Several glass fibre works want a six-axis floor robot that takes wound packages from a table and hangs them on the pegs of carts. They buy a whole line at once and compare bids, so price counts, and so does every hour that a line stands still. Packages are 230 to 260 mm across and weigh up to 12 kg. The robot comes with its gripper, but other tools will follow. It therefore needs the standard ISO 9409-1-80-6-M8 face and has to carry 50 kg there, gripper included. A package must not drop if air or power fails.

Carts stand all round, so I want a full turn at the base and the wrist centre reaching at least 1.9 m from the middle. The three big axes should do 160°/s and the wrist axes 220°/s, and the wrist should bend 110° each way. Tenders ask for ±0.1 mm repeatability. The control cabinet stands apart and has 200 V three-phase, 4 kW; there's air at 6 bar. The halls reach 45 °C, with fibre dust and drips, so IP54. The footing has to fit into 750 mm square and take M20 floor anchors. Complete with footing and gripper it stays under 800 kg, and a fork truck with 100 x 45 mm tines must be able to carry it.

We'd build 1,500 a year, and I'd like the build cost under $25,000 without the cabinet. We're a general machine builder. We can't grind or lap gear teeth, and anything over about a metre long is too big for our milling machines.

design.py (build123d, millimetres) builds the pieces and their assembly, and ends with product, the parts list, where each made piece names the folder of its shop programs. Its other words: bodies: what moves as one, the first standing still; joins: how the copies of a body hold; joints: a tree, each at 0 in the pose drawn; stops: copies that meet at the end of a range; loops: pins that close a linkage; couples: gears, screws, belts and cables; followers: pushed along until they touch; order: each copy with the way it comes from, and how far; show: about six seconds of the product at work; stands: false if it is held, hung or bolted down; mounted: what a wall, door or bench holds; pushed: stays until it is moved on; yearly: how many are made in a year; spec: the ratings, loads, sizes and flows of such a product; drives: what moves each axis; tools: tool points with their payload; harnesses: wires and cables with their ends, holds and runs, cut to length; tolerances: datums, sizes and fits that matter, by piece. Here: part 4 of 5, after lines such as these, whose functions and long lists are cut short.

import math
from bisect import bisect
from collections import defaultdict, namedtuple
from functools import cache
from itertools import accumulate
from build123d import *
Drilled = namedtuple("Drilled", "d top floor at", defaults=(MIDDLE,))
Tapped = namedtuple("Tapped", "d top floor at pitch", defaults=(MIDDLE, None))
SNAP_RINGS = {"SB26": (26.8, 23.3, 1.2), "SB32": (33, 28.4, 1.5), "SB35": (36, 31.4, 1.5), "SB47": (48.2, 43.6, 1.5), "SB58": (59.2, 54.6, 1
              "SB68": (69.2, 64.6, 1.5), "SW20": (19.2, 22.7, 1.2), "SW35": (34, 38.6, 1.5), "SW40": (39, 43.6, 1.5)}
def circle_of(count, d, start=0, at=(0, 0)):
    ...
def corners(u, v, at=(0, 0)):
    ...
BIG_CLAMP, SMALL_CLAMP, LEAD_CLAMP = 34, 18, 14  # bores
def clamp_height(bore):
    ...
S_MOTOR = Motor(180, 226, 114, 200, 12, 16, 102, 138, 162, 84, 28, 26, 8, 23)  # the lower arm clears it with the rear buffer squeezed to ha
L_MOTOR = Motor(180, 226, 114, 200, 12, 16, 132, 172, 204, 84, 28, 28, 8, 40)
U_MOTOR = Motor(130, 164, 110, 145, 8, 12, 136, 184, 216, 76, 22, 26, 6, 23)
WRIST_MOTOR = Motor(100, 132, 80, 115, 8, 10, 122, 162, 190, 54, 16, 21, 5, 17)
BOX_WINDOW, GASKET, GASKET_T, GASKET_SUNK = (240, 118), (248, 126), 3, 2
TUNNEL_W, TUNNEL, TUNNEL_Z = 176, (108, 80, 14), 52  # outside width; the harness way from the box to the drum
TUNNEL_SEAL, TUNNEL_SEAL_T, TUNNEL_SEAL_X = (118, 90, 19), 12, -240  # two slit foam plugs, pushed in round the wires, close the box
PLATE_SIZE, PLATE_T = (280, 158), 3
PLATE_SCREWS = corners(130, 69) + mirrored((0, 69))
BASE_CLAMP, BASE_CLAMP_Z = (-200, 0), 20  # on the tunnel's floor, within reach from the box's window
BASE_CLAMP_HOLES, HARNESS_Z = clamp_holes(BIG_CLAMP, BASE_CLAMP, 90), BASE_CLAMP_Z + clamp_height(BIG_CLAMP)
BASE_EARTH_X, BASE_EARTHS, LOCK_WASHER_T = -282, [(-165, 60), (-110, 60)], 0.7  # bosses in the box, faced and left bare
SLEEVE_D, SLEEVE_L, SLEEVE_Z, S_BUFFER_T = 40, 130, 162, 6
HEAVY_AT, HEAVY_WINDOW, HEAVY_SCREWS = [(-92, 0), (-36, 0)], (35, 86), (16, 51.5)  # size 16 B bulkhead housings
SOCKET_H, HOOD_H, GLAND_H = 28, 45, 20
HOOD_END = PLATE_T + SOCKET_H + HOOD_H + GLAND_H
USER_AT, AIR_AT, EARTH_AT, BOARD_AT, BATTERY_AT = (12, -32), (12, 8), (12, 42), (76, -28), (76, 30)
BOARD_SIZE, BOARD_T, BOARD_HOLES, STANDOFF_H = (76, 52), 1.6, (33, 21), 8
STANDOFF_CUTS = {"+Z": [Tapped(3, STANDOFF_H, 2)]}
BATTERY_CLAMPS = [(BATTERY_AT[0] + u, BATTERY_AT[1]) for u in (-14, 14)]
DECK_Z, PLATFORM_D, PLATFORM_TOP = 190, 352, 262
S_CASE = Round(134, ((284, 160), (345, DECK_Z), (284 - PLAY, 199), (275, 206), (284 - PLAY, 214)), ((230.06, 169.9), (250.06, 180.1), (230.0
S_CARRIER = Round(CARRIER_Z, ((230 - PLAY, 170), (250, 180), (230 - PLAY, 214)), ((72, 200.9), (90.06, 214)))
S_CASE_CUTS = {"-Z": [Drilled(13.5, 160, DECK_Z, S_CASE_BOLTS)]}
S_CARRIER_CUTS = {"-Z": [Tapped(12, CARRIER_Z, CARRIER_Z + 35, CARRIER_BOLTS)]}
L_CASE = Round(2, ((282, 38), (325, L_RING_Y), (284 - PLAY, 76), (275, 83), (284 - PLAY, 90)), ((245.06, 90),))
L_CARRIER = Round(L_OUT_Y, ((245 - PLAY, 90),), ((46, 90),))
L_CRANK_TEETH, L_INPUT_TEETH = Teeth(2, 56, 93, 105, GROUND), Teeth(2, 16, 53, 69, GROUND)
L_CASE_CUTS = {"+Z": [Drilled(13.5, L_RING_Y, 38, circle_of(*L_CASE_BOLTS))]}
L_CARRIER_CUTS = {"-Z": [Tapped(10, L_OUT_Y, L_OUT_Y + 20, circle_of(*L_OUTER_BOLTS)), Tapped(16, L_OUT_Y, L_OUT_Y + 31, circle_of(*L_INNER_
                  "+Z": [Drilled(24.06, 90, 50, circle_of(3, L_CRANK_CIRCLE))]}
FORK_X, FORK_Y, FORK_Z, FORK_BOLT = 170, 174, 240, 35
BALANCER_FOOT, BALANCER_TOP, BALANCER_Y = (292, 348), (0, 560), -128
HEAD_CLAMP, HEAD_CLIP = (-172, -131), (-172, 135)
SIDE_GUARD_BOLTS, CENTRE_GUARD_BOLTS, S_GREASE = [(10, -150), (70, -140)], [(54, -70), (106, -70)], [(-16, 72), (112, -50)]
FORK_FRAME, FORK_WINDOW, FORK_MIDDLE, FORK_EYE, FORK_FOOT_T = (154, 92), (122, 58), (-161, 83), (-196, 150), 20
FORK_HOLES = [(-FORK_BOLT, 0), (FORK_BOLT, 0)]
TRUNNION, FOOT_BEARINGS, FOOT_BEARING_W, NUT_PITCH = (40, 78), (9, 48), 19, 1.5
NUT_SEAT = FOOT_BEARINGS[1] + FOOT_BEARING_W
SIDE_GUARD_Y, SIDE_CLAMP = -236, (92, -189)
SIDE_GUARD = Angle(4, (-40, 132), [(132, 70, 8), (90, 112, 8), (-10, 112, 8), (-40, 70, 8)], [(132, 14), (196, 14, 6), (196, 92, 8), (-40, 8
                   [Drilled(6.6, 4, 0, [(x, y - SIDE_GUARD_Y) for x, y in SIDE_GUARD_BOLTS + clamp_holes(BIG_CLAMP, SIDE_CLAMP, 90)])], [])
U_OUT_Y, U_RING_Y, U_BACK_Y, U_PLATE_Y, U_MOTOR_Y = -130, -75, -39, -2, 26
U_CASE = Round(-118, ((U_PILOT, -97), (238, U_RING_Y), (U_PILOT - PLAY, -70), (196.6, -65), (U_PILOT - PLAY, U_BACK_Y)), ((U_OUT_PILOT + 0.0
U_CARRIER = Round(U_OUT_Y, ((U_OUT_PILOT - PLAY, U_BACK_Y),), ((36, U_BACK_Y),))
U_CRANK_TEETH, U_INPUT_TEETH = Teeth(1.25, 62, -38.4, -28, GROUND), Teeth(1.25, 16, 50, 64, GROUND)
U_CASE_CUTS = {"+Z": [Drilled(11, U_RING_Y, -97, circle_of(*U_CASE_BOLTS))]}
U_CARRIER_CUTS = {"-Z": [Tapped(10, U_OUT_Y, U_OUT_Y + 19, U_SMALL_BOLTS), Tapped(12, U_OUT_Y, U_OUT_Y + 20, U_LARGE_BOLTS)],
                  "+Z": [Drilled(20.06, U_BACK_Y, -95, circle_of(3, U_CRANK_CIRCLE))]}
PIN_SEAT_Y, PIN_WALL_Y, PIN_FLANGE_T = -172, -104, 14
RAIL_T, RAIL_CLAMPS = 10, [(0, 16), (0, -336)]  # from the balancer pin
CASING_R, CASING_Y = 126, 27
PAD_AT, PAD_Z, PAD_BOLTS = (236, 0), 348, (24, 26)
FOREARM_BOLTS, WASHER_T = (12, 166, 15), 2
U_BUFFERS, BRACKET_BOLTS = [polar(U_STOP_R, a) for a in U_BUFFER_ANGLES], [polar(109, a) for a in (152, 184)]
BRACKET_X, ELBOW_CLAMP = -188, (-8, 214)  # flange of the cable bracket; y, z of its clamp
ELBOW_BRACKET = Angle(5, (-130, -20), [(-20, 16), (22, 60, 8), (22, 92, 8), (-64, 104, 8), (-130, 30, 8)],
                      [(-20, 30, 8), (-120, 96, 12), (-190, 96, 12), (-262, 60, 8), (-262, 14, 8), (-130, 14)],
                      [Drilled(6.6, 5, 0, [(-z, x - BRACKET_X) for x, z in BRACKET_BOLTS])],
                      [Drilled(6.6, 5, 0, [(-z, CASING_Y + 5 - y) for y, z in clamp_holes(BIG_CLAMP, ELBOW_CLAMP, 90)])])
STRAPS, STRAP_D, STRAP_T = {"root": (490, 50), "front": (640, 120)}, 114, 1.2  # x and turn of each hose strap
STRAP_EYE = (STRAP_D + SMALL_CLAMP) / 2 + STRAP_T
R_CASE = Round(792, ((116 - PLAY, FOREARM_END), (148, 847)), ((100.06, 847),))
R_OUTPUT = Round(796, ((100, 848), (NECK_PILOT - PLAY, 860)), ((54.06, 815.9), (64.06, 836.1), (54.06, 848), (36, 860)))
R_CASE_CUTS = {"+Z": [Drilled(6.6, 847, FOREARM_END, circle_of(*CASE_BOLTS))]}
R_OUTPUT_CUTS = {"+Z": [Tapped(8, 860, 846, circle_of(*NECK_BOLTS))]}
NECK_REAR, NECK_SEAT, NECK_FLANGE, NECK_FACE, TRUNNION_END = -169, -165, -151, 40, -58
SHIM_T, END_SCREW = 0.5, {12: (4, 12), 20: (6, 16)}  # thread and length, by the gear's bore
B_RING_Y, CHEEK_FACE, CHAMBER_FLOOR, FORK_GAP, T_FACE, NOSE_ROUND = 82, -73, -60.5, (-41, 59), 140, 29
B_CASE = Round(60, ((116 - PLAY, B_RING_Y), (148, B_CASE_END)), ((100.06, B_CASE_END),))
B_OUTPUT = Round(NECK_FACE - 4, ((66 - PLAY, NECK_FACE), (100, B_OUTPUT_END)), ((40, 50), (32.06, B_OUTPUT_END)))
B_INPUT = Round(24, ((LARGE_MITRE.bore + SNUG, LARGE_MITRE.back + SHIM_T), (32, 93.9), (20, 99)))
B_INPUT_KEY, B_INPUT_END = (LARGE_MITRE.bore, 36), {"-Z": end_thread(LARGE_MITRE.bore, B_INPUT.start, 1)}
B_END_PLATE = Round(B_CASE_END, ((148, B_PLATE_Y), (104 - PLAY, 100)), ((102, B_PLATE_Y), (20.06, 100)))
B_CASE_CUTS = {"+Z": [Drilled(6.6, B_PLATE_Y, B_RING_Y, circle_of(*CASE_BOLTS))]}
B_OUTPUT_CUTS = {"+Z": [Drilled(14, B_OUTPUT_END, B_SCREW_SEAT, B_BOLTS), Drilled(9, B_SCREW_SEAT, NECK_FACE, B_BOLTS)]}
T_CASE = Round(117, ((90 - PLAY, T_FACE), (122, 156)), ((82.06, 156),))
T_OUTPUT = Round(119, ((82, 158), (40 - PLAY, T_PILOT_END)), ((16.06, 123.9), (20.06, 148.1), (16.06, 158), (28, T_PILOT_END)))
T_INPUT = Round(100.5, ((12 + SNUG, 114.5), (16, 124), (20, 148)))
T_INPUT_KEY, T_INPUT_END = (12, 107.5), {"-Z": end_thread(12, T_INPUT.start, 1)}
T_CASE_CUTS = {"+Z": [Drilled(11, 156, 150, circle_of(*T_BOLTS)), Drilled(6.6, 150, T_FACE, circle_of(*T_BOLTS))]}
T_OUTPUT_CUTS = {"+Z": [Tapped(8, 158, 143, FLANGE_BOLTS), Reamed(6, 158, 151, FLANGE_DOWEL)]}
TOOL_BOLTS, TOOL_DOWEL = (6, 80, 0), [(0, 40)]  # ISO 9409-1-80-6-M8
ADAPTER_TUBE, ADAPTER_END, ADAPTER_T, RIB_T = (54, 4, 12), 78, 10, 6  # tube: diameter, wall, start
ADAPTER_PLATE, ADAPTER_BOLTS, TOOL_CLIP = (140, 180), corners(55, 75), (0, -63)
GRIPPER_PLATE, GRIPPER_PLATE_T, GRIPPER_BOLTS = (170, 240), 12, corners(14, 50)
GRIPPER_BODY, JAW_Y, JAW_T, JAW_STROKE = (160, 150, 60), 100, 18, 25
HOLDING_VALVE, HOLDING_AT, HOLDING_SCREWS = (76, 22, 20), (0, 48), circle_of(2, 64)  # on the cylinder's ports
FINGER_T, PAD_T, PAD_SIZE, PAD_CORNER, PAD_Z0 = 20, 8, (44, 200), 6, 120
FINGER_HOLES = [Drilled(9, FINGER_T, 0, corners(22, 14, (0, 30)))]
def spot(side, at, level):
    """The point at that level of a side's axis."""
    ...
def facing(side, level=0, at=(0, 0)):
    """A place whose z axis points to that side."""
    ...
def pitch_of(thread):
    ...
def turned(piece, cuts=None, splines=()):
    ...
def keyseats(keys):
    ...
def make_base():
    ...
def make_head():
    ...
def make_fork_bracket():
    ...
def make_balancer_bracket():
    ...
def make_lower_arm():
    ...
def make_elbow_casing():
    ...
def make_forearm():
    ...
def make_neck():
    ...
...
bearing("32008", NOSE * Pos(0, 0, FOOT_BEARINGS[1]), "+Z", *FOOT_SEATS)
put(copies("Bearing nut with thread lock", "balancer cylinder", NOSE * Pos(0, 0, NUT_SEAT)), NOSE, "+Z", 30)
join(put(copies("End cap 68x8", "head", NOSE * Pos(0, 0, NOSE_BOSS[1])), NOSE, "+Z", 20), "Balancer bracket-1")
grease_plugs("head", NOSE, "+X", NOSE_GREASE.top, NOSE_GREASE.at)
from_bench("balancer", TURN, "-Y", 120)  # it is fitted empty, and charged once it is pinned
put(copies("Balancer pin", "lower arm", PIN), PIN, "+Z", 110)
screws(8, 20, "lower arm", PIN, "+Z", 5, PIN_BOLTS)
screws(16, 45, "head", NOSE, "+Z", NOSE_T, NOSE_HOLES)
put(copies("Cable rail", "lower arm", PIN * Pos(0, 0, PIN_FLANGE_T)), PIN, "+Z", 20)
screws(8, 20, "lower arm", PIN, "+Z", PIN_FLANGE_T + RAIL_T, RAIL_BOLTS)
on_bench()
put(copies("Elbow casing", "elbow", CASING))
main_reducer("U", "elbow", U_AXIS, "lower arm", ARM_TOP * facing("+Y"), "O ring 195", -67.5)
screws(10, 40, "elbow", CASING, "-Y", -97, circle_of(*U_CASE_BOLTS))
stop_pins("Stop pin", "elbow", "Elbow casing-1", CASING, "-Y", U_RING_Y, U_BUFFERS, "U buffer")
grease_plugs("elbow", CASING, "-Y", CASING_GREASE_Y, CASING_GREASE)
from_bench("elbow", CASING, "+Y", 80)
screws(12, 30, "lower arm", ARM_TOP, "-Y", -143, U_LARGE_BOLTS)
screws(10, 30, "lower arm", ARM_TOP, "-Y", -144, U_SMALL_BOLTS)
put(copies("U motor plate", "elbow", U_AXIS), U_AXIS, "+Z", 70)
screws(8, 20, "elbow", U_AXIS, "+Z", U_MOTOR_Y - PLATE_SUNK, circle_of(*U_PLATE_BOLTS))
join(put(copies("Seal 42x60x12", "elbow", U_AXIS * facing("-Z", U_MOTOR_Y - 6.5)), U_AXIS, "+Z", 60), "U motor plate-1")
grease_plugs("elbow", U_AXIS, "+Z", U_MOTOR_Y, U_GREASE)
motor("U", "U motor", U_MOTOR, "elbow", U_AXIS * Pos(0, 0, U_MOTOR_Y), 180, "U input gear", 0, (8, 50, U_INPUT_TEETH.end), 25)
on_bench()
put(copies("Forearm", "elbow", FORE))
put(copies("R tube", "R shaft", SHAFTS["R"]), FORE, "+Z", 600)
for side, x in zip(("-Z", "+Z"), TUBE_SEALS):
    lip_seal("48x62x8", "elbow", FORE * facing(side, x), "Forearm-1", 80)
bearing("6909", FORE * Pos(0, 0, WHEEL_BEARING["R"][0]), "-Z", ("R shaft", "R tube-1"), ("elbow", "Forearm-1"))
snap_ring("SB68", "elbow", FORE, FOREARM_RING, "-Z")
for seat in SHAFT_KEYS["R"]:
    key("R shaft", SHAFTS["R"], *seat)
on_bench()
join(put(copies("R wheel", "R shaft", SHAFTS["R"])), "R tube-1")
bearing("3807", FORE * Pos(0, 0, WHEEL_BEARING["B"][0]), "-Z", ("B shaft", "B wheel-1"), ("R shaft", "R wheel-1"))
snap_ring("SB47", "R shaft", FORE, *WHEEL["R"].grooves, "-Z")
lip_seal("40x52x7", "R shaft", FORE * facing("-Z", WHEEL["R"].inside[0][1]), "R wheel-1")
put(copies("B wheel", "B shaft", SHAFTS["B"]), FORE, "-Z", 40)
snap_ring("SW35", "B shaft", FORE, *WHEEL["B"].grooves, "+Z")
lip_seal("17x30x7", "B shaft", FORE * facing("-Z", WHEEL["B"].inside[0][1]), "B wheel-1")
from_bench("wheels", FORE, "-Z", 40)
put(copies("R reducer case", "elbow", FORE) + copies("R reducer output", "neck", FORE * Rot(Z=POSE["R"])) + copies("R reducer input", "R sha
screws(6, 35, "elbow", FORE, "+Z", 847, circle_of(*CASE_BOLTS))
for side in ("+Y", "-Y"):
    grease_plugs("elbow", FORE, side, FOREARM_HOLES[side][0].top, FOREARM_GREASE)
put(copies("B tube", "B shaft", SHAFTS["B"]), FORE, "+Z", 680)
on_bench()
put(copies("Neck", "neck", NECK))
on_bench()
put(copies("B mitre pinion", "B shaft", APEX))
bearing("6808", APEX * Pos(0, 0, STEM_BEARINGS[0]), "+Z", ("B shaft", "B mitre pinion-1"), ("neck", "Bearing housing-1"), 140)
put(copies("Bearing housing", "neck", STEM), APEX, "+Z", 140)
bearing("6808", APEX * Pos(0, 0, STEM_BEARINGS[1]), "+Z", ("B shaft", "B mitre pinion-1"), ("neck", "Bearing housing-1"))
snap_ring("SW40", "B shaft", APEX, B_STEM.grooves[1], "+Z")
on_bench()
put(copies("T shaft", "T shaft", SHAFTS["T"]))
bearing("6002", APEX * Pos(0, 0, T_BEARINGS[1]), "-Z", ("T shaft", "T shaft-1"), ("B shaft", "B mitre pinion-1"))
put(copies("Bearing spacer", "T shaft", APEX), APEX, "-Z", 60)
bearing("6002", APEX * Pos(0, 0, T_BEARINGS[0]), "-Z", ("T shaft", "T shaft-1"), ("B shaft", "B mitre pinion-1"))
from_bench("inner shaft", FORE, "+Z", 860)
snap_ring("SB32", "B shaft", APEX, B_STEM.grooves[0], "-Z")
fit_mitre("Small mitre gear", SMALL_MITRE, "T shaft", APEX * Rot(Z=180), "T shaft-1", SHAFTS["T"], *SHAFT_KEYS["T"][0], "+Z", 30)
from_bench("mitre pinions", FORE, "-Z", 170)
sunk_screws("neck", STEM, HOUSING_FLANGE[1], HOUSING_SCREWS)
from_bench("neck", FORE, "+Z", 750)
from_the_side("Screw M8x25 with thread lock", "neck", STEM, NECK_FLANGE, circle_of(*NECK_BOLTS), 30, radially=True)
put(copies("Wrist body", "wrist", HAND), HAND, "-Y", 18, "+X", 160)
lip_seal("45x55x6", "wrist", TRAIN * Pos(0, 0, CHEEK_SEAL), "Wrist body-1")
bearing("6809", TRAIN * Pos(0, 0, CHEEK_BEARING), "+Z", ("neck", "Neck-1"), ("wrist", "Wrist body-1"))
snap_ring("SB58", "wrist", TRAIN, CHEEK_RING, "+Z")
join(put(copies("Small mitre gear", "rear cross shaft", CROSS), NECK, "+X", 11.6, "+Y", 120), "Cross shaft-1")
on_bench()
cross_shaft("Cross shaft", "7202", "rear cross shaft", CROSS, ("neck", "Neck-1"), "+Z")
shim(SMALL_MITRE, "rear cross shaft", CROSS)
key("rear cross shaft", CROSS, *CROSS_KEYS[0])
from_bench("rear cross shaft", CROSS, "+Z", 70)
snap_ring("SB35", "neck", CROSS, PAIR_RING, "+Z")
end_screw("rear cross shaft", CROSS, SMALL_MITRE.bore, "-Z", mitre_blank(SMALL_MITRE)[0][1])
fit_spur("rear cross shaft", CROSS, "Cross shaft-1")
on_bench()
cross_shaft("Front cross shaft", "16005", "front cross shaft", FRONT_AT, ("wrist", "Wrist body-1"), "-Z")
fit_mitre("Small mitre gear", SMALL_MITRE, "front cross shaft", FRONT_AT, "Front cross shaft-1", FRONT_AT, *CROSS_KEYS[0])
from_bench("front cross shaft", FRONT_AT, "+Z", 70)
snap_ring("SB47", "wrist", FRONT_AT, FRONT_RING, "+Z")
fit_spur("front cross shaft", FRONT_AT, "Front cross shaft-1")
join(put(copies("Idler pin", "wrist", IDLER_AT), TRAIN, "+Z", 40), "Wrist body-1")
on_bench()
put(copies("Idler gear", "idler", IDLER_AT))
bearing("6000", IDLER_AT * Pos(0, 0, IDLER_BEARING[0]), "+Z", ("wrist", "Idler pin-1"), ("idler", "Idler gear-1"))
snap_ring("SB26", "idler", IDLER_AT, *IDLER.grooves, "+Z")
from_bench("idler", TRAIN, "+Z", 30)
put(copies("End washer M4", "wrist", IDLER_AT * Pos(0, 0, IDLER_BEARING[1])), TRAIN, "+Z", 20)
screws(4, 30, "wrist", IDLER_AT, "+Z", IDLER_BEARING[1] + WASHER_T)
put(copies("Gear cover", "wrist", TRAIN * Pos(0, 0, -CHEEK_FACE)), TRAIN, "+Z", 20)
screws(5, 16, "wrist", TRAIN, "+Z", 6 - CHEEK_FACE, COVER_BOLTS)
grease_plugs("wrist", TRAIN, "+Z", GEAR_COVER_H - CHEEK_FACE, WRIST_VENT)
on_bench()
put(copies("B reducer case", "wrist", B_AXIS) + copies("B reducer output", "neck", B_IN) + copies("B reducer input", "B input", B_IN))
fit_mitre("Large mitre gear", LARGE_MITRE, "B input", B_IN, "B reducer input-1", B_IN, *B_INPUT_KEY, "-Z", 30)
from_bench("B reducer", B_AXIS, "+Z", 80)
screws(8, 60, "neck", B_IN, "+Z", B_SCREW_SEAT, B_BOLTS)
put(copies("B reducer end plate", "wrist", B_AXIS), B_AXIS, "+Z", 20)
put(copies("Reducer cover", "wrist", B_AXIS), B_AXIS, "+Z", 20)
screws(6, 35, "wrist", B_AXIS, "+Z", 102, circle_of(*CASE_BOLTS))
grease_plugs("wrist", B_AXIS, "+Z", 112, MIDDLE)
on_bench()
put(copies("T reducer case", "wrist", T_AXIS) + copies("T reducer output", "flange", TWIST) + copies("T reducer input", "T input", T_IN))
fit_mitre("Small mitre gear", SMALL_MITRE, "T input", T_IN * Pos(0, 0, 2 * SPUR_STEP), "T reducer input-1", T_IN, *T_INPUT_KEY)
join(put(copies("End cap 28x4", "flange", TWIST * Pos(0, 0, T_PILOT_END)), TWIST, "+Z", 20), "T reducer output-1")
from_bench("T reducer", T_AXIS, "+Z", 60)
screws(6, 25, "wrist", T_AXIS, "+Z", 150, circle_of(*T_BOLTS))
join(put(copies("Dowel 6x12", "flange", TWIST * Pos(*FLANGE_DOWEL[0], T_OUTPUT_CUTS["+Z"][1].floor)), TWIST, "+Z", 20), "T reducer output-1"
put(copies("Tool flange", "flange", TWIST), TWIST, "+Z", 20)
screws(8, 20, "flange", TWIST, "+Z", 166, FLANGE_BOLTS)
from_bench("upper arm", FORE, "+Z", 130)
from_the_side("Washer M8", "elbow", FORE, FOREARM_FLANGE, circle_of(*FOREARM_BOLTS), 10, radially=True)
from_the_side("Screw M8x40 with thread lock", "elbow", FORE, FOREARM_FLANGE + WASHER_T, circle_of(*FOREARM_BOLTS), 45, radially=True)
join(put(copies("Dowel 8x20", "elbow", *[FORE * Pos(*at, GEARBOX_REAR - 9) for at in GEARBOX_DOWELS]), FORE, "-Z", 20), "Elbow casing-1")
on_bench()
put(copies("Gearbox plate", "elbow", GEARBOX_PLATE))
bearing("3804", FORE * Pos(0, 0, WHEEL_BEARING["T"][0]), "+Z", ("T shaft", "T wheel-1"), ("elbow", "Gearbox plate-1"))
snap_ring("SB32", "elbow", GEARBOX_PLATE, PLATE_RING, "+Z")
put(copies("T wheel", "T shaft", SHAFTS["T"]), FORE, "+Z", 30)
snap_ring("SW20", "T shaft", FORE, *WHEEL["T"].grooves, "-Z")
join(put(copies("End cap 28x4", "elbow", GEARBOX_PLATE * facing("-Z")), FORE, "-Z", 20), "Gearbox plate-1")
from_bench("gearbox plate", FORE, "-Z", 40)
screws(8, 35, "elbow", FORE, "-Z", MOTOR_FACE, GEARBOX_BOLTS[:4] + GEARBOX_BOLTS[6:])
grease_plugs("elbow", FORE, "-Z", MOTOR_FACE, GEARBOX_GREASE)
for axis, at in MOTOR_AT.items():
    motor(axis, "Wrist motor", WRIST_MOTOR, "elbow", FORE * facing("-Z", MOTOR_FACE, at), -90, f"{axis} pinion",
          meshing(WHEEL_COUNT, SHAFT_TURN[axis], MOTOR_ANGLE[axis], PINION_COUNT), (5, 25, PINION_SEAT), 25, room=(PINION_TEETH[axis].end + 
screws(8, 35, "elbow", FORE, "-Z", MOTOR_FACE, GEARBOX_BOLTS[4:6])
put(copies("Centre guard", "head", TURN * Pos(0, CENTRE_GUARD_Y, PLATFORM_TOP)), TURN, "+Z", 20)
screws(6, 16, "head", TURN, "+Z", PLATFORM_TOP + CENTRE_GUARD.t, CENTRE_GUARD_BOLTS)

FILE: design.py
put(copies("Side guard", "head", TURN * Pos(0, SIDE_GUARD_Y, PLATFORM_TOP)), TURN, "+Z", 40)
screws(6, 12, "head", TURN, "+Z", PLATFORM_TOP + SIDE_GUARD.t, SIDE_GUARD_BOLTS)
put(copies("Elbow bracket", "elbow", CASING * facing("-Y", CASING_Y + ELBOW_BRACKET.t, (BRACKET_X, 0)) * Rot(Z=-90)), CASING, "-X", 120)
screws(6, 16, "elbow", CASING, "+Y", CASING_Y + ELBOW_BRACKET.t, BRACKET_BOLTS)
VALVE = CASING * Pos(*PAD_AT, PAD_Z)
put(copies("Gripper valve", "elbow", VALVE), VALVE, "+Z", 20)
screws(8, 20, "elbow", VALVE, "+Z", 8, corners(*PAD_BOLTS))

# The harness is laid along the arm and its bare contacts are fed down axis 1 into the box; then its clamps are closed round it. It comes out the same way
HOLDS["elbow"] = clamp(BIG_CLAMP, "elbow", CASING * facing("+X", BRACKET_X + ELBOW_BRACKET.t, ELBOW_CLAMP), ELBOW_BRACKET.t, ("-X", 220))
for name, at in zip(("arm top", "arm foot"), RAIL_CLAMPS):
    HOLDS[name] = clamp(BIG_CLAMP, "lower arm", PIN * Pos(*at, PIN_FLANGE_T + RAIL_T) * Rot(Z=90))
HOLDS["guard"] = clamp(BIG_CLAMP, "head", TURN * Pos(*SIDE_CLAMP, PLATFORM_TOP + SIDE_GUARD.t), SIDE_GUARD.t)
HOLDS["head"] = clamp(BIG_CLAMP, "head", TURN * Pos(*HEAD_CLAMP, PLATFORM_TOP))
HOLDS["far side"] = clamp(LEAD_CLAMP, "head", TURN * Pos(*HEAD_CLIP, PLATFORM_TOP))
HOLDS["base"] = clamp(BIG_CLAMP, "base", BASE * Pos(*BASE_CLAMP, BASE_CLAMP_Z), way_in=("-X", 220))

# Fork brackets, for transport
for turn in (0, 180):
    for x in (-FORK_X, FORK_X):
        foot = TURN * Rot(Z=turn) * Pos(x, -FORK_Y, FORK_Z)
        put(copies("Fork bracket", "head", foot), foot, "-Y", 40)
        screws(12, 40, "head", foot, "-Y", -FORK_FOOT_T, FORK_HOLES)

# Gripper; its adapter is TIG welded
on_bench()
put(copies("Adapter disc", "flange", TOOL))
join(join(put(copies("Adapter tube", "flange", TOOL * Pos(0, 0, ADAPTER_TUBE[2])), TOOL, "+Z", 20), "Adapter disc-1", "weld"), "Adapter plate-1", "weld")
for turn in (30, 150, 210, 330):
    rib = TOOL * Rot(Z=turn) * facing("-Y", RIB_T / 2)
    for other in ("Adapter tube-1", "Adapter disc-1", "Adapter plate-1"):
        join([f"Adapter rib-{len(PLACES['Adapter rib']) + 1}"], other, "weld")
    put(copies("Adapter rib", "flange", rib), rib, "+X", 40)
put(copies("Adapter plate", "flange", TOOL * Pos(0, 0, ADAPTER_END)), TOOL, "+Z", 20)
from_bench("adapter", TOOL, "+Z", 30)
join(put(copies("Dowel 8x20", "flange", TOOL * Pos(*TOOL_DOWEL[0], -9)), TOOL, "+Z", 30), "Tool flange-1")
screws(8, 25, "flange", TOOL, "+Z", 12, circle_of(*TOOL_BOLTS))
put(copies("Gripper plate", "flange", GRIP * Pos(0, 0, -GRIPPER_PLATE_T)), TOOL, "+Z", 20)
screws(8, 20, "flange", TOOL, "-Z", ADAPTER_END, ADAPTER_BOLTS)
JAWS = {"upper jaw": GRIP, "lower jaw": GRIP * Rot(Z=180)}
put(copies("Gripper cylinder", "flange", GRIP) + [copies("Gripper jaw", body, place)[0] for body, place in JAWS.items()], TOOL, "+Z", 20)
screws(8, 35, "flange", GRIP, "+Z", 24, GRIPPER_BOLTS)
PORTS = GRIP * facing("-X", -GRIPPER_BODY[0] / 2, HOLDING_AT)
put(copies("Holding valve", "flange", PORTS), PORTS, "+Z", 20)
screws(4, 30, "flange", PORTS, "+Z", HOLDING_VALVE[2], HOLDING_SCREWS)

for body, place in JAWS.items():
    root = place * Rot(Z=180) * facing("-Y", -JAW_Y - JAW_T)
    finger = put(copies("Finger", body, root), root, "+Z", 20)[0]
    screws(8, 35, body, root, "+Z", FINGER_T, FINGER_HOLES[0].at)
    join(put(copies("Finger pad", body, root * Pos(0, PAD_Z0 + PAD_SIZE[1] / 2, -PAD_T)), root, "-Z", 20), finger, "glue")
TOOL_HOLDS = {"tool": clamp(SMALL_CLAMP, "flange", TOOL * facing("-Z", ADAPTER_END, TOOL_CLIP))}
for name, (z, turn) in STRAPS.items():
    place = FORE * Pos(0, 0, z) * Rot(Z=turn)
    strap = join(copies("Hose strap", "elbow", place), "Forearm-1", "tie")
    STEPS[-1].append({"put": strap, "in_place": "tied"})
    TOOL_HOLDS[name] = {"by": strap[0], "at": point(place, STRAP_EYE, 0, 0), "along": toward(place, "+Z")}

# Connector plate with its sockets, board and battery
BOARD = PANEL * facing("-Z", -STANDOFF_H, BOARD_AT)
BATTERY = PANEL * Pos(BATTERY_AT[0] - 26, BATTERY_AT[1], -clamp_height(SMALL_CLAMP)) * facing("+X")
HEAVY_HOLES = [p for at in HEAVY_AT for p in corners(*HEAVY_SCREWS, at)]
for x in (TUNNEL_SEAL_X + TUNNEL_SEAL_T, TUNNEL_SEAL_X):
    join(put(copies("Tunnel seal", "base", BASE * facing("+X", x, (0, TUNNEL_Z))), BASE, "-X", 190), "Base-1")
earth_screws(BASE, "-X", BASE_EARTH_X, BASE_EARTHS)
join(put(copies("Plate gasket", "base", PANEL * Pos(0, 0, -GASKET_SUNK)), PANEL, "+Z", 20), "Base-1", "glue")
on_bench()
put(copies("Connector plate", "base", PANEL))
put(copies("Controller socket", "base", *[PANEL * Pos(*at, PLATE_T) for at in HEAVY_AT]), PANEL, "+Z", 20)
screws(4, 16, "base", PANEL, "+Z", PLATE_T + 4, HEAVY_HOLES)
nuts(4, "base", PANEL, "-Z", 0, HEAVY_HOLES)
put(copies("User socket", "base", PANEL * Pos(*USER_AT, PLATE_T)), PANEL, "+Z", 20)
screws(3, 6, "base", PANEL, "+Z", PLATE_T + 3, corners(12, 12, USER_AT))
put(copies("Air union", "base", PANEL * Pos(*AIR_AT, PLATE_T)), PANEL, "+Z", 30)
put(copies("Union nut", "base", PANEL * facing("-Z", 0, AIR_AT)), PANEL, "-Z", 30)
earth_screws(PANEL, "-Z", 0, [EARTH_AT])
nuts(6, "base", PANEL, "+Z", PLATE_T, [EARTH_AT])
put(copies("Standoff", "base", *[PANEL * facing("-Z", 0, at) for at in corners(*BOARD_HOLES, BOARD_AT)]), PANEL, "-Z", 20)
put(copies("Battery board", "base", BOARD), BOARD, "+Z", 20)
screws(3, 6, "base", BOARD, "+Z", BOARD_T, corners(*BOARD_HOLES))
CLIPS = [clamp(SMALL_CLAMP, "base", PANEL * facing("-Z", 0, at), PLATE_T)["by"] for at in BATTERY_CLAMPS]
join(CLIPS, put(copies("Battery", "base", BATTERY), BATTERY, "+Z", 60)[0], "clamp")
from_bench("connector plate", PANEL, "+Z", 50)
screws(6, 12, "base", PANEL, "+Z", PLATE_T, PLATE_SCREWS)
for k, at in enumerate(HEAVY_AT, 1):
    join(put(copies("Controller plug", "base", PANEL * Pos(*at, PLATE_T + SOCKET_H)), PANEL, "+Z", 30), f"Controller socket-{k}", "clamp")


# ================================================================ wiring
# The controller stands in a cabinet of its own; its stop button drops the drives' contactor and the brakes' supply.
#   200 V three-phase, one servo amplifier an axis: power socket to each motor, with its earth; rated S 17 A, L 31 A, U 17 A, wrist 4 A, peaks 3 x;
#     so wound, the motors induce under 190 V at full speed. S, L and U pass the socket on 40 A contacts, the wrist on 10 A ones
#   24 V from the brake relays, 1 A each: encoder socket to each brake, through the motor's plug
#   5 V and serial data from the servo board, 0.15 A each: encoder socket to each encoder, the data in a screened twisted pair
#   3.6 V from the battery, through the board's fuse and diode, 0.05 mA each: battery board to each encoder
#   24 V user signals, 23 wires and their ground, in twisted pairs: user socket to the valve terminal on the elbow; two switch the gripper's valve, 0.05 A, and two report its pressure
#   Earth: power socket to the base casting, and a strap from there to the connector plate; the riser lies bare against the base's foot
#   Air at 6 bar: union to the valve in four thin hoses (140 l/min; a stroke takes 0.65 l), and on to both sides of the gripper. Without current the valve's spring keeps the jaws shut;
#     without air the holding valve on the gripper locks the pressure in, and the pressure switch stops the program; the jaws' closing springs hold the package once it has leaked off
# The motors are fed by single fine-stranded wires, which lie loose in a wide cloth sleeve in axis 1 and slide on each other as it turns.
# No cable or hose there is over 3.2 across: they bear 625 degrees of twist a metre, and the 310 mm on the axis get 580
PHASE = {"S": ("4 mm2 PTFE", 17), "L": ("10 mm2 PTFE", 31), "U": ("4 mm2 PTFE", 17), **dict.fromkeys("RBT", ("1.5 mm2", 4))}  # wire, A
USER_PAIRS = 12


def end(on, by, frame, at, out, **more):
    return {"on": on, "by": by, "at": point(frame, *at), "out": toward(frame, out), **more}


def breakout(frame, at, along):
    return {"at": point(frame, *at), "along": toward(frame, along)}


def led(frame, *places):
    return [point(frame, *at) for at in places]


def run(*via, cover="sleeve"):
    return {"via": list(via), "cover": cover}


def twisted_pair(size, d, source, pin, unit, unit_pin, nets, amps):
    """Two cores, each from a pin to a pin, counted on from the first; nets: their names and colours."""
    return {"kind": f"2x{size} PTFE 600 V twisted-pair torsion robot cable", "d": d, "from": source, "to": unit,
            "cores": [[net, str(pin + n), str(unit_pin + n), colour, amps] for n, (net, colour) in enumerate(nets.items())]}


ENDS = {
    **{name: end("Connector plate-1", f"heavy-duty {pins}", PANEL, (HEAVY_AT[k][0], y, -14), "-Z", drawn=f"Controller socket-{k + 1}", amps=amps, mm2=mm2,
                 row=toward(PANEL, "+Y"), keyed="coding pins", fitted_in_place=True)
       for name, k, y, pins, amps, mm2 in (("main power", 0, 10, 12, 40, 10), ("wrist power", 0, -30, 12, 10, 2.5), ("encoders", 1, 0, 40, 10, 2.5))},
    "user": end("Connector plate-1", "M23 26", PANEL, (*USER_AT, -10), "-Z", drawn="User socket-1", fitted_in_place=True),
    "air": end("Air union-1", "fitting", PANEL, (*AIR_AT, PLATE_T - 16), "-Z"),
    "backup": {"board": "Battery board-1", "ref": "J2", "fitted_in_place": True},
    "valve": end("Gripper valve-1", "M23 26", VALVE, (-34, 0, 21), "-X"),
    "valve air": end("Gripper valve-1", "fitting", VALVE, (-8, 16, 24), "+Y")}
WIRES = []
CABLES = [{"kind": f"PU hose 3x2 {colour}", "d": 3, "from": "air", "to": "valve air"} for colour in ("grey", "blue", "black", "white")]
CABLES += [twisted_pair("0.5", 3.2, "user", pin, "valve", pin, {f"user {pin}": "black", f"user {pin + 1}": "white"}, 0.05) for pin in range(1, 2 * USER_PAIRS, 2)]
for k, (axis, m) in enumerate(MOTORS.items()):
    (power, signal), (size, amps) = sockets(m["size"]), PHASE[axis]
    ENDS[f"{axis} power"] = end(m["brake"], f"M{m['size'].socket} 6", m["place"], *power, keyed="axis letter and lead length")
    ENDS[f"{axis} encoder"] = end(m["encoder"], "M12 8", m["place"], *signal, keyed="axis letter and lead length")
    socket = "main power" if axis in "SLU" else "wrist power"
    cores = ((f"{axis} U", 1, "brown", amps), (f"{axis} V", 2, "black", amps), (f"{axis} W", 6, "grey", amps), ("PE", 3, "green-yellow", 0))
    WIRES += [[net, f"{socket}.{4 * (k % 3) + n}", f"{axis} power.{pin}", f"{size} flex 600 V {colour}", load] for n, (net, pin, colour, load) in enumerate(cores, 1)]
    CABLES += [twisted_pair("0.5", 3.2, "encoders", 24 + 2 * k + 1, f"{axis} power", 4, {f"{axis} brake+": "red", f"{axis} brake-": "blue"}, 1),
               twisted_pair("0.25", 3.2, "encoders", 4 * k + 1, f"{axis} encoder", 1, {f"{axis} 5V": "red", f"{axis} 0V": "black"}, 0.15),
               twisted_pair("0.14 screened", 3.2, "encoders", 4 * k + 3, f"{axis} encoder", 3, {f"{axis} data+": "blue", f"{axis} data-": "white"}, 0.02),
               twisted_pair("0.14", 2.8, "backup", 2 * k + 1, f"{axis} encoder", 5, {"BACKUP": "orange", "GND": "white"}, 0.001)]
# Leads from the breakout behind the wrist motors: length, and where they are led
ELBOW_LEADS = {"U power": (220, []), "U encoder": (280, []), "B power": (300, [(-175, 130, 240), (-195, 105, 300), (-165, 55, 280)]),
               "B encoder": (275, [(-175, 125, 190), (-195, 105, 128), (-160, 58, 135)]), "R power": (300, [(-160, 125, 260), (-150, 80, 320), (-130, 15, 322)]),
               "R encoder": (260, [(-160, 115, 250), (-150, 70, 290), (-130, 15, 284)]), "T power": (370, [(-160, 120, 250), (-150, 70, 275), (-140, -30, 265)]),
               "T encoder": (340, [(-160, 115, 180), (-145, 60, 150), (-135, -35, 160)])}
# Leads to the controller: the plate's part, its plug, where the cable leaves, kind and diameter, its y on the floor, and its length to there.
SUPPLY = {"Power lead": (dict(end("Controller socket-1", "heavy-duty 24", PANEL, (*HEAVY_AT[0], HOOD_END), "+Z"), drawn="Controller plug-1", amps=40), "servo cable", 22, -150, 400),
          "Encoder lead": (dict(end("Controller socket-2", "heavy-duty 40", PANEL, (*HEAVY_AT[1], HOOD_END), "+Z"), drawn="Controller plug-2", amps=10), "screened cable", 14, -118, 405),
          "Air lead": (end("Air union-1", "fitting", PANEL, (*AIR_AT, PLATE_T + 16), "+Z"), "PU hose 10x6.5", 10, -90, 465)}
EARTHS = {"Earth lead": end("Controller socket-1", "ferrule", PANEL, (HEAVY_AT[0][0], 38, -11), "-Z"),
          "Earth strap": end("Earth screw-3", "ring M6", PANEL, (*EARTH_AT, -LOCK_WASHER_T), (0.6, -0.8, 0), row=toward(PANEL, "-Z"))}
HARNESSES = [
    {"name": "Manipulator", "after": "Gripper valve-1", "ends": ENDS, "wires": WIRES, "cables": CABLES,
     "holds": {**{name: dict(hold, after=hold["by"]) for name, hold in HOLDS.items()},
               "box": breakout(BASE, (-244, 0, HARNESS_Z), "+X"), "head rear": breakout(TURN, (-212, HEAD_CLAMP[1], PLATFORM_TOP + clamp_height(BIG_CLAMP)), "-X"),
               "L motor": breakout(TURN, (40, 300, 420), (0.8, 0.4, 0.4)),
               "motors": breakout(CASING, (BRACKET_X + ELBOW_BRACKET.t + clamp_height(BIG_CLAMP), 60, ELBOW_CLAMP[1]), "+Y"),
               "valve side": breakout(CASING, (40, 40, 352), (1, -0.1, 0.1))},
     # The leads in the box have slack, so that the plate swings open at the battery's end with all of them plugged in
     "runs": [*[run(name, length, "box") for name, length in (("main power", 270), ("wrist power", 290), ("encoders", 240), ("user", 260), ("backup", 260))],
              ["air", 235, "box"], run("box", 44.1, "base"),
              run("base", 1025, *led(BASE, (-110, 0, 26), (-35, 0, 36), (0, 0, 85), (0, 0, 170), (0, 0, 270)), *led(TURN, (0, 10, 380), (20, -55, 465), (25, -130, 400), (-55, -135, 300)), "head"),
              run("head", 40.1, "head rear"),
              run("head rear", 565, *led(TURN, (-265, -133, 288), (-310, -165, 318), (-265, -200, 345), (-170, -195, 335), (-40, -185, 298)), "guard", 600, "arm foot", 353, "arm top",
                  665, *led(ARM, (-15, -205, 870), (-30, -140, 1090)), "elbow", 68.2, "motors", cover="grey sleeve"),
              run("head rear", 310, *led(TURN, (-300, -135, 320), (-295, -170, 385), (-240, -150, 395)), "S power"),
              run("head rear", 360, *led(TURN, (-285, -140, 335), (-240, -160, 425), (-185, -110, 430)), "S encoder"),
              run("head rear", 370, *led(TURN, (-270, -60, 280), (-270, 70, 276)), "far side", 320, *led(TURN, (-80, 215, 310)), "L motor"),
              run("L motor", 165, "L power"), run("L motor", 178, "L encoder"),
              *[run("motors", length, *led(CASING, *places), name) for name, (length, places) in ELBOW_LEADS.items()],
              run("motors", 300, *led(CASING, (-120, 115, 290), (-50, 70, 340)), "valve side"), run("valve side", 112, "valve"), ["valve side", 235, "valve air"]]},
    *[{"name": name, "ends": {"base": end(f"Earth screw-{k + 1}", "ring M6", BASE, (BASE_EARTH_X - LOCK_WASHER_T, *BASE_EARTHS[k]), (-0.3, 0, 0.95), row=toward(BASE, "-X")), "plate": other},
       "after": "Earth screw-2", "runs": [["base", 230, "plate"]], "wires": [["PE", "base.1", "plate.1", "10 mm2 flex green-yellow"]]}
      for k, (name, other) in enumerate(EARTHS.items())],
    {"name": "Battery lead", "after": "Battery-1",
     "ends": {"cell": end("Battery-1", "lead", BATTERY, (0, 0, 52), "+Z"), "board": {"board": "Battery board-1", "ref": "J1"}},
     "runs": [["cell", 100, "board"]],
     "wires": [["CELL", "cell.1", "board.1", "AWG24 red", 0.001], ["GND", "cell.2", "board.2", "AWG24 black", 0.001]]},
    {"name": "Gripper air",
     "ends": {**{f"valve {port}": end("Gripper valve-1", "fitting", VALVE, (x, 16, 24), "+Y") for port, x in (("A", 12), ("B", 42))},
              **{f"gripper {port}": end("Holding valve-1", "fitting", PORTS, (x, 0, HOLDING_VALVE[2]), "+Z") for port, x in (("A", -16), ("B", 16))}},
     "holds": {**TOOL_HOLDS, "valve": breakout(CASING, (280, 105, 290), (0.1, 0.3, -0.9)), "gripper": breakout(GRIP, (-125, 125, -5), (-0.5, -0.3, 0.8))},
     "runs": [["valve A", 150, "valve"], ["valve B", 140, "valve"], ["gripper", 215, "gripper A"], ["gripper", 180, "gripper B"],
              run("valve", 440, *led(FORE, (105, -40, 315), (60, -115, 380), (80, -30, 440)), "root", 180, *led(FORE, (6, 70, 565)), "front",
                  1260, *led(CASING, (760, -85, 200), (976, -110, 53), (1220, -160, 90)), "tool", 475, *led(GRIP, (90, -30, -40), (75, 85, -45), (0, 130, -45)), "gripper", cover="conduit 14")],
     "cables": [{"kind": "PU hose 6x4", "d": 6, "from": f"valve {port}", "to": f"gripper {port}"} for port in "AB"]},
    *[{"name": name, "ends": {"robot": plug, "cabinet": {"by": "open", "at": [-760, y, d / 2], "out": [1, 0, 0]}},
       "runs": [["robot", length, "cabinet"]], "cables": [{"kind": kind, "d": d, "from": "robot", "to": "cabinet"}]} for name, (plug, kind, d, y, length) in SUPPLY.items()]]


def placed(name, piece):
    return [place * piece for place in PLACES[name]]


if __name__ == "__main__":
    assembly = Compound(children=[
        *placed("Floor plate", make_floor_plate()),  # Floor plate
        *placed("Riser wall", make_riser_wall()),  # Riser wall
        *placed("Riser top", make_riser_top()),  # Riser top
        *placed("Head", make_head()),  # Head
        *placed("Stop pin", make_stop_pin()),  # Stop pin
        *placed("S reducer case", turned(S_CASE, S_CASE_CUTS)),  # S reducer case
        *placed("S reducer carrier", turned(S_CARRIER, S_CARRIER_CUTS)),  # S reducer carrier
        *placed("S reducer centre gear", make_centre_gear()),  # S reducer centre gear
        *placed("O ring 270", make_o_ring(273.8, 5.7)),  # O ring 270
        *placed("Bearing 6816 inner ring", make_inner_ring(BEARINGS["6816"])),  # Bearing 6816 inner ring
        *placed("Bearing 6816 outer ring", make_outer_ring(BEARINGS["6816"])),  # Bearing 6816 outer ring
        *placed("Screw M12x55 with thread lock", make_cap_screw(12, 55)),  # Screw M12x55 with thread lock
        *placed("Base", make_base()),  # Base
        *placed("Stopper", make_stopper()),  # Stopper
        *placed("Stopper keeper", make_stopper_keeper()),  # Stopper keeper
        *placed("Crush sleeve", make_crush_sleeve()),  # Crush sleeve
        *placed("Screw M8x180 with thread lock", make_cap_screw(8, 180)),  # Screw M8x180 with thread lock
        *placed("S buffer", make_washer(10, SLEEVE_D - 2, S_BUFFER_T)),  # S buffer
        *placed("Screw M12x60 with thread lock", make_cap_screw(12, 60)),  # Screw M12x60 with thread lock
        *placed("Cable tube", make_cable_tube()),  # Cable tube
        *placed("O ring 65", make_o_ring(64.7, 3)),  # O ring 65
        *placed("Screw M6x20 with thread lock", make_cap_screw(6, 20)),  # Screw M6x20 with thread lock
        *placed("Tube bush", make_tube_bush()),  # Tube bush

        *placed("Harness clamp", make_clamp(BIG_CLAMP)),  # Harness clamp
        *placed("Screw M6x12 with thread lock", make_cap_screw(6, 12)),  # Screw M6x12 with thread lock
        *placed("Foot cover", make_foot_cover()),  # Foot cover
        *placed("Dowel 12x50", make_dowel(12, 50)),  # Dowel 12x50
        *placed("Diamond pin", make_diamond_pin()),  # Diamond pin
        *placed("Washer M20", make_washer(21, 37, 3)),  # Washer M20
        *placed("Foot bolt", make_hexagon(30, 12.5, 20, 55)),  # Foot bolt
        *placed("Grease plug", make_grease_plug()),  # Grease plug
        *placed("Seal 70x85x8", make_lip_seal(70, 85, 8)),  # Seal 70x85x8
        *placed("S motor stator", make_motor_stator(S_MOTOR)),  # S motor stator
        *placed("S motor brake", make_motor_brake(S_MOTOR)),  # S motor brake
        *placed("S motor encoder", make_motor_encoder(S_MOTOR)),  # S motor encoder
        *placed("S motor rotor", make_motor_rotor(S_MOTOR)),  # S motor rotor
        *placed("S pinion", make_s_pinion()),  # S pinion
        *placed("Screw M8x25 with thread lock", make_cap_screw(8, 25)),  # Screw M8x25 with thread lock
        *placed("Screw M12x30 with thread lock", make_cap_screw(12, 30)),  # Screw M12x30 with thread lock
        *placed("L reducer case", turned(L_CASE, L_CASE_CUTS)),  # L reducer case
        *placed("L reducer carrier", turned(L_CARRIER, L_CARRIER_CUTS)),  # L reducer carrier
        *placed("L reducer crank gear", make_crank_gear(L_CRANK_TEETH, 24, 50.1)),  # L reducer crank gear
        *placed("Large stop pin", make_large_stop_pin()),  # Large stop pin
        *placed("L buffer", make_buffer("L")),  # L buffer
        *placed("Lower arm", make_lower_arm()),  # Lower arm
        *placed("Core cover", make_core_cover()),  # Core cover
        *placed("Screw M16x45 with thread lock", make_cap_screw(16, 45)),  # Screw M16x45 with thread lock
        *placed("Screw M10x40 with thread lock", make_cap_screw(10, 40)),  # Screw M10x40 with thread lock
        *placed("Hub cover", make_hub_cover()),  # Hub cover
        *placed("L motor plate", make_l_motor_plate()),  # L motor plate
        *placed("Screw M8x20 with thread lock", make_cap_screw(8, 20)),  # Screw M8x20 with thread lock
        *placed("Seal 50x72x12", make_lip_seal(50, 72, 12.5)),  # Seal 50x72x12
        *placed("L motor stator", make_motor_stator(L_MOTOR)),  # L motor stator
        *placed("L motor brake", make_motor_brake(L_MOTOR)),  # L motor brake
        *placed("L motor encoder", make_motor_encoder(L_MOTOR)),  # L motor encoder
        *placed("L motor rotor", make_motor_rotor(L_MOTOR)),  # L motor rotor
        *placed("L input gear", make_l_input_gear()),  # L input gear
        *placed("Screw M8x55 with thread lock", make_cap_screw(8, 55)),  # Screw M8x55 with thread lock
        *placed("Screw M12x35 with thread lock", make_cap_screw(12, 35)),  # Screw M12x35 with thread lock
        *placed("Balancer bracket", make_balancer_bracket()),  # Balancer bracket
        *placed("Bearing 32008 inner ring", make_inner_ring(BEARINGS["32008"])),  # Bearing 32008 inner ring
        *placed("Bearing 32008 outer ring", make_outer_ring(BEARINGS["32008"])),  # Bearing 32008 outer ring
        *placed("Seal 50x68x8", make_lip_seal(50, 68, 8)),  # Seal 50x68x8
        *placed("Balancer cylinder", make_balancer_cylinder()),  # Balancer cylinder
        *placed("Balancer rod", make_balancer_rod()),  # Balancer rod
        *placed("Bearing nut with thread lock", make_bearing_nut()),  # Bearing nut with thread lock
        *placed("End cap 68x8", make_end_cap(68, 8)),  # End cap 68x8
        *placed("Balancer pin", make_balancer_pin()),  # Balancer pin
        *placed("Cable rail", make_cable_rail()),  # Cable rail
        *placed("Elbow casing", make_elbow_casing()),  # Elbow casing
        *placed("U reducer case", turned(U_CASE, U_CASE_CUTS)),  # U reducer case
        *placed("U reducer carrier", turned(U_CARRIER, U_CARRIER_CUTS)),  # U reducer carrier
        *placed("U reducer crank gear", make_crank_gear(U_CRANK_TEETH, 20, -94.9)),  # U reducer crank gear
        *placed("O ring 195", make_o_ring(195.8, 3.5)),  # O ring 195
        *placed("U buffer", make_buffer("U")),  # U buffer
        *placed("Screw M10x30 with thread lock", make_cap_screw(10, 30)),  # Screw M10x30 with thread lock
        *placed("U motor plate", make_u_motor_plate()),  # U motor plate
        *placed("Seal 42x60x12", make_lip_seal(42, 60, 12.5)),  # Seal 42x60x12
        *placed("U motor stator", make_motor_stator(U_MOTOR)),  # U motor stator
        *placed("U motor brake", make_motor_brake(U_MOTOR)),  # U motor brake
        *placed("U motor encoder", make_motor_encoder(U_MOTOR)),  # U motor encoder
        *placed("U motor rotor", make_motor_rotor(U_MOTOR)),  # U motor rotor
        *placed("U input gear", make_u_input_gear()),  # U input gear
        *placed("Screw M8x50 with thread lock", make_cap_screw(8, 50)),  # Screw M8x50 with thread lock
        *placed("Forearm", make_forearm()),  # Forearm
        *placed("R tube", make_r_tube()),  # R tube
        *placed("Seal 48x62x8", make_lip_seal(48, 62, 8)),  # Seal 48x62x8
        *placed("Bearing 6909 inner ring", make_inner_ring(BEARINGS["6909"])),  # Bearing 6909 inner ring
        *placed("Bearing 6909 outer ring", make_outer_ring(BEARINGS["6909"])),  # Bearing 6909 outer ring
        *placed("Snap ring SB68", make_circlip(*SNAP_RINGS["SB68"])),  # Snap ring SB68
        *placed("Key", make_key()),  # Key
        *placed("R wheel", make_r_wheel()),  # R wheel
        *placed("Bearing 3807 inner ring", make_inner_ring(BEARINGS["3807"])),  # Bearing 3807 inner ring
        *placed("Bearing 3807 outer ring", make_outer_ring(BEARINGS["3807"])),  # Bearing 3807 outer ring
        *placed("Snap ring SB47", make_circlip(*SNAP_RINGS["SB47"])),  # Snap ring SB47
        *placed("Seal 40x52x7", make_lip_seal(40, 52, 7)),  # Seal 40x52x7
        *placed("B wheel", make_b_wheel()),  # B wheel
        *placed("Snap ring SW35", make_circlip(*SNAP_RINGS["SW35"])),  # Snap ring SW35
        *placed("Seal 17x30x7", make_lip_seal(17, 30, 7)),  # Seal 17x30x7
        *placed("R reducer case", turned(R_CASE, R_CASE_CUTS)),  # R reducer case
        *placed("R reducer output", turned(R_OUTPUT, R_OUTPUT_CUTS)),  # R reducer output
        *placed("R reducer input", make_r_reducer_input()),  # R reducer input
        *placed("Screw M6x35 with thread lock", make_cap_screw(6, 35)),  # Screw M6x35 with thread lock
        *placed("B tube", make_b_tube()),  # B tube
        *placed("Neck", make_neck()),  # Neck
        *placed("B mitre pinion", make_b_mitre_pinion()),  # B mitre pinion
        *placed("Bearing 6808 inner ring", make_inner_ring(BEARINGS["6808"])),  # Bearing 6808 inner ring
        *placed("Bearing 6808 outer ring", make_outer_ring(BEARINGS["6808"])),  # Bearing 6808 outer ring
        *placed("Bearing housing", make_bearing_housing()),  # Bearing housing
        *placed("Snap ring SW40", make_circlip(*SNAP_RINGS["SW40"])),  # Snap ring SW40
        *placed("T shaft", make_t_shaft()),  # T shaft
        *placed("Bearing 6002 inner ring", make_inner_ring(BEARINGS["6002"])),  # Bearing 6002 inner ring
        *placed("Bearing 6002 outer ring", make_outer_ring(BEARINGS["6002"])),  # Bearing 6002 outer ring
        *placed("Bearing spacer", make_bearing_spacer()),  # Bearing spacer
        *placed("Snap ring SB32", make_circlip(*SNAP_RINGS["SB32"])),  # Snap ring SB32
        *placed("Shim 12", make_washer(12.1, 18, SHIM_T)),  # Shim 12
        *placed("Small mitre gear", make_small_mitre_gear()),  # Small mitre gear
        *placed("End washer M4", make_washer(4.3, 16, WASHER_T)),  # End washer M4
        *placed("Screw M4x12 with thread lock", make_cap_screw(4, 12)),  # Screw M4x12 with thread lock
        *placed("Countersunk screw with thread lock", make_sunk_screw(4, 12)),  # Countersunk screw with thread lock
        *placed("Wrist body", make_wrist_body()),  # Wrist body
        *placed("Cross shaft", make_cross_shaft()),  # Cross shaft
        *placed("Bearing 6809 inner ring", make_inner_ring(BEARINGS["6809"])),  # Bearing 6809 inner ring
        *placed("Bearing 6809 outer ring", make_outer_ring(BEARINGS["6809"])),  # Bearing 6809 outer ring
        *placed("Bearing 7202 inner ring", make_inner_ring(BEARINGS["7202"])),  # Bearing 7202 inner ring
        *placed("Bearing 7202 outer ring", make_outer_ring(BEARINGS["7202"])),  # Bearing 7202 outer ring
        *placed("Snap ring SB58", make_circlip(*SNAP_RINGS["SB58"])),  # Snap ring SB58
        *placed("Snap ring SB35", make_circlip(*SNAP_RINGS["SB35"])),  # Snap ring SB35
        *placed("Snap ring SB26", make_circlip(*SNAP_RINGS["SB26"])),  # Snap ring SB26
        *placed("Seal 45x55x6", make_lip_seal(45, 55, 6)),  # Seal 45x55x6
        *placed("Spur gear", make_spur_gear()),  # Spur gear
        *placed("Front cross shaft", make_front_cross_shaft()),  # Front cross shaft
        *placed("Bearing 16005 inner ring", make_inner_ring(BEARINGS["16005"])),  # Bearing 16005 inner ring
        *placed("Bearing 16005 outer ring", make_outer_ring(BEARINGS["16005"])),  # Bearing 16005 outer ring
        *placed("Idler pin", make_idler_pin()),  # Idler pin
        *placed("Idler gear", make_idler_gear()),  # Idler gear
        *placed("Bearing 6000 inner ring", make_inner_ring(BEARINGS["6000"])),  # Bearing 6000 inner ring
        *placed("Bearing 6000 outer ring", make_outer_ring(BEARINGS["6000"])),  # Bearing 6000 outer ring
        *placed("Gear cover", make_gear_cover()),  # Gear cover
        *placed("Screw M5x16 with thread lock", make_cap_screw(5, 16)),  # Screw M5x16 with thread lock
        *placed("B reducer case", turned(B_CASE, B_CASE_CUTS)),  # B reducer case
        *placed("B reducer output", turned(B_OUTPUT, B_OUTPUT_CUTS)),  # B reducer output
        *placed("B reducer input", turned(B_INPUT, keyseats([B_INPUT_KEY]) | B_INPUT_END)),  # B reducer input
        *placed("Shim 20", make_washer(20.1, 28, SHIM_T)),  # Shim 20
        *placed("Large mitre gear", make_large_mitre_gear()),  # Large mitre gear
        *placed("End washer M6", make_washer(6.4, 25, WASHER_T)),  # End washer M6
        *placed("Screw M6x16 with thread lock", make_cap_screw(6, 16)),  # Screw M6x16 with thread lock
        *placed("Screw M8x60 with thread lock", make_cap_screw(8, 60)),  # Screw M8x60 with thread lock
        *placed("B reducer end plate", turned(B_END_PLATE, B_CASE_CUTS)),  # B reducer end plate
        *placed("Reducer cover", make_reducer_cover()),  # Reducer cover
        *placed("T reducer case", turned(T_CASE, T_CASE_CUTS)),  # T reducer case
        *placed("T reducer output", turned(T_OUTPUT, T_OUTPUT_CUTS)),  # T reducer output
        *placed("T reducer input", turned(T_INPUT, keyseats([T_INPUT_KEY]) | T_INPUT_END)),  # T reducer input
        *placed("Screw M6x25 with thread lock", make_cap_screw(6, 25)),  # Screw M6x25 with thread lock
        *placed("Dowel 6x12", make_dowel(6, 12)),  # Dowel 6x12
        *placed("Tool flange", make_tool_flange()),  # Tool flange
        *placed("Washer M8", make_washer(8.4, 18, WASHER_T)),  # Washer M8
        *placed("Screw M8x40 with thread lock", make_cap_screw(8, 40)),  # Screw M8x40 with thread lock
        *placed("Dowel 8x20", make_dowel(8, 20)),  # Dowel 8x20
        *placed("Gearbox plate", make_gearbox_plate()),  # Gearbox plate
        *placed("Bearing 3804 inner ring", make_inner_ring(BEARINGS["3804"])),  # Bearing 3804 inner ring
        *placed("Bearing 3804 outer ring", make_outer_ring(BEARINGS["3804"])),  # Bearing 3804 outer ring
        *placed("T wheel", make_t_wheel()),  # T wheel
        *placed("Snap ring SW20", make_circlip(*SNAP_RINGS["SW20"])),  # Snap ring SW20
        *placed("End cap 28x4", make_end_cap(28, 4)),  # End cap 28x4
        *placed("Screw M8x35 with thread lock", make_cap_screw(8, 35)),  # Screw M8x35 with thread lock
        *placed("Wrist motor stator", make_motor_stator(WRIST_MOTOR)),  # Wrist motor stator
        *placed("Wrist motor brake", make_motor_brake(WRIST_MOTOR)),  # Wrist motor brake
        *placed("Wrist motor encoder", make_motor_encoder(WRIST_MOTOR)),  # Wrist motor encoder
        *placed("Wrist motor rotor", make_motor_rotor(WRIST_MOTOR)),  # Wrist motor rotor
        *placed("Seal 18x30x7", make_lip_seal(18, 30, 7)),  # Seal 18x30x7
        *placed("R pinion", make_r_pinion()),  # R pinion
        *placed("Screw M5x25 with thread lock", make_cap_screw(5, 25)),  # Screw M5x25 with thread lock
        *placed("B pinion", make_b_pinion()),  # B pinion
        *placed("T pinion", make_t_pinion()),  # T pinion
        *placed("Centre guard", make_centre_guard()),  # Centre guard
        *placed("Side guard", make_side_guard()),  # Side guard
        *placed("Lock nut M6", make_nut(6, 10, 5.2, 1.8)),  # Lock nut M6
        *placed("Elbow bracket", make_elbow_bracket()),  # Elbow bracket
        *placed("Lead clip", make_clamp(LEAD_CLAMP)),  # Lead clip
        *placed("Cable clip", make_clamp(SMALL_CLAMP)),  # Cable clip
        *placed("Gripper valve", make_valve()),  # Gripper valve
        *placed("Fork bracket", make_fork_bracket()),  # Fork bracket
        *placed("Screw M12x40 with thread lock", make_cap_screw(12, 40)),  # Screw M12x40 with thread lock
        *placed("Adapter disc", make_adapter_disc()),  # Adapter disc
        *placed("Adapter tube", make_adapter_tube()),  # Adapter tube
        *placed("Adapter rib", make_adapter_rib()),  # Adapter rib
        *placed("Adapter plate", make_adapter_plate()),  # Adapter plate
        *placed("Gripper plate", make_gripper_plate()),  # Gripper plate
        *placed("Gripper cylinder", make_gripper_body()),  # Gripper cylinder
        *placed("Gripper jaw", make_gripper_jaw()),  # Gripper jaw
        *placed("Holding valve", make_holding_valve()),  # Holding valve
        *placed("Screw M4x30 with thread lock", make_cap_screw(4, 30)),  # Screw M4x30 with thread lock
        *placed("Finger", make_finger()),  # Finger
        *placed("Finger pad", make_finger_pad()),  # Finger pad
        *placed("Hose strap", make_hose_strap()),  # Hose strap
        *placed("Tunnel seal", make_tunnel_seal()),  # Tunnel seal
        *placed("Plate gasket", make_plate_gasket()),  # Plate gasket
        *placed("Connector plate", make_connector_plate()),  # Connector plate
        *placed("Controller socket", make_heavy_socket()),  # Controller socket
        *placed("Screw M4x16 with thread lock", make_cap_screw(4, 16)),  # Screw M4x16 with thread lock
        *placed("Lock nut M4", make_nut(4, 7, 3.2, 1.8)),  # Lock nut M4
        *placed("User socket", make_user_socket()),  # User socket
        *placed("Screw M3x6 with thread lock", make_cap_screw(3, 6)),  # Screw M3x6 with thread lock
        *placed("Air union", make_hexagon(24, 5, 20, 16, (18, 16), {"+Z": [Drilled(6.5, 16, -16)]})),  # Air union
        *placed("Union nut", make_nut(20, 24, 6)),  # Union nut
        *placed("Toothed washer M6", make_washer(6.4, 11, LOCK_WASHER_T)),  # Toothed washer M6
        *placed("Earth screw", make_cap_screw(6, 12)),  # Earth screw
        *placed("Standoff", make_hexagon(5.5, STANDOFF_H, 3, 4, cuts=STANDOFF_CUTS)),  # Standoff
        *placed("Battery board", make_battery_board()),  # Battery board
        *placed("Battery", make_dowel(SMALL_CLAMP, 52)),  # Battery
        *placed("Controller plug", make_controller_plug()),  # Controller plug
    ])

BLUE, BLACK, YELLOW, ORANGE = "#2b3396 paint", "#17181a paint", "#c39a2c paint", "#d9531e paint"
GEAR_STEEL, SHAFT_STEEL, PLATE_STEEL, SHEET_STEEL, ALLOY = "case-hardening steel 16MnCr5", "alloy steel 42CrMo4", "mild steel S235", "steel DC01", "aluminium 6061-T6"


def made(material, finish, *names):
    return {name: {"folder": name.lower().replace(" ", "_"), "material": material, "finish": finish} for name in names}


def threads(cuts):
    return [{"male": False, "d": f.d, "pitch": pitch_of(f), "from": list(spot(side, at, f.top)), "to": list(spot(side, at, f.floor))}
            for side, features in cuts.items() for f in features if isinstance(f, Tapped) for at in f.at]


def stud(d, pitch, length):
    return [{"male": True, "d": d, "pitch": pitch, "from": [0, 0, 0], "to": [0, 0, -length]}]


def nut_thread(d, pitch, height):
    return threads({"+Z": [Tapped(d, height, 0, pitch=pitch)]})


def bought(name, finish="steel", grams=None, threads=None, **more):
    return {"bought": name, "finish": finish, **({"grams": grams} if grams else {}), **({"threads": threads} if threads else {}), **more}


def servo(kind, m, rating, *grams):
    name = f"AC servo motor 200 V {rating} and 20-bit absolute encoder"
    return {f"{kind} {part}": bought(name, finish, mass, threads(rotor_cuts(m)) if part == "rotor" else None)
            for part, finish, mass in zip(("stator", "rotor", "brake", "encoder"), (BLACK, "steel", BLACK, "black plastic"), grams)}


def reducer(axis, name, **parts):
    return {f"{axis} reducer {part.replace('_', ' ')}": bought(name, finish, grams, threads(cuts)) for part, (finish, grams, cuts) in parts.items()}


def hinge(name, on, moves, frame, side="+Z", z=0, **more):
    return {"name": name, "type": "hinge", "on": on, "moves": moves, "at": point(frame, 0, 0, z), "axis": toward(frame, side), **more}


def couple(follows, drive, ratio, follower, driver, **more):
    return {"follows": follows, "drive": drive, "ratio": ratio, "between": [follower, driver], **more}


AXES = {"S": ("base", "head", BASE * Pos(0, 0, DECK_Z), "+Z"), "L": ("head", "lower arm", HINGE, "+Y"), "U": ("lower arm", "elbow", CASING * Pos(0, U_RING_Y, 0), "+Y"),
        "R": ("elbow", "neck", NECK * Pos(NECK_REAR, 0, 0), "+X"), "B": ("neck", "wrist", HAND, "+Y"), "T": ("wrist", "flange", TWIST * Pos(0, 0, T_FACE), "+Z")}
# N m at the joint: motor torque x ratio x 0.8, or the reducer's or the wrist's rating where that is less.
# At full reach the balancer takes another 1550 N m off L.
TORQUE = {"S": (1390, 3900), "L": (2660, 7400), "U": (1430, 3900), "R": (216, 620), "B": (216, 620), "T": (147, 410)}
# The shafts of the outer wrist axes run through the inner axes. B's motor turns with R; T's with both R and B, of which one is named
WRIST_COUPLING = {"B": {"with": "R"}, "T": {"with": "B"}}
TRUNNION_THREAD = [{"male": True, "d": TRUNNION[0], "pitch": NUT_PITCH,
                    **{word: [0, -FORK_Y - BALANCER_Y - z, 0] for word, z in (("from", TRUNNION[1]), ("to", NUT_SEAT - 2 * NUT_PITCH))}}]

product = {
    "name": "Six-axis industrial robot arm, 50 kg payload, with package gripper",
    "yearly": 1500,
    "pieces": {
        **made("cast iron", BLUE, "Base"),
        **made("ductile iron", BLUE, "Head", "Lower arm", "Neck", "Balancer bracket"),
        **made("ductile iron", YELLOW, "Fork bracket"),
        **made("aluminium A356", BLUE, "Elbow casing", "Forearm", "Wrist body", "Gear cover"),  # the foundry treats them to T6 before they are machined
        **made(PLATE_STEEL, "#77746f paint", "Floor plate"),
        **made(PLATE_STEEL, BLACK, "Riser wall", "Riser top", "Cable rail", "Side guard", "Centre guard", "Elbow bracket", "Stopper keeper"),
        **made(PLATE_STEEL, BLUE, "Gearbox plate"),
        **made(PLATE_STEEL, ORANGE, "Adapter disc", "Adapter tube", "Adapter rib", "Adapter plate"),
        **made(SHEET_STEEL, BLUE, "Connector plate", "Hub cover", "Core cover", "Foot cover"),
        **made("steel C45", "blackened steel", "Cable tube", "Bearing housing", "Bearing spacer", "Idler pin"),
        **made(SHAFT_STEEL, "blackened steel", "Stop pin", "Large stop pin", "Stopper"),
        **made("aluminium 6063-T6", BLACK, "Crush sleeve"),
        **made("steel C45", "nickel steel", "Tool flange"),
        **made("steel C45", BLUE, "L motor plate", "U motor plate"),
        **made(SHAFT_STEEL, BLUE, "Balancer pin"),
        **made(SHAFT_STEEL, "steel", "R tube", "B tube", "T shaft", "Cross shaft", "Front cross shaft"),
        **made(GEAR_STEEL, "steel", "R pinion", "B pinion", "T pinion", "R wheel", "B wheel", "T wheel", "Spur gear", "Idler gear"),
        **made(ALLOY, BLUE, "Reducer cover"),
        **made(ALLOY, "aluminium", "Gripper plate"),
        **made(ALLOY, "black anodised aluminium", "Finger"),
        **made("rubber NBR", "black rubber", "Finger pad"),
        **made("foam", "black rubber", "Tunnel seal"),  # closed-cell EPDM
        **made("FR4", "green plastic", "Battery board"),
        **servo("S motor", S_MOTOR, "3 kW 15.3 N m 17 A, to 3500 rpm, with 24 V brake 20 N m", 9400, 4200, 2600, 300),
        **servo("L motor", L_MOTOR, "3.7 kW 23.6 N m 31 A, to 4200 rpm, with 24 V brake 43 N m", 12000, 5200, 3000, 300),
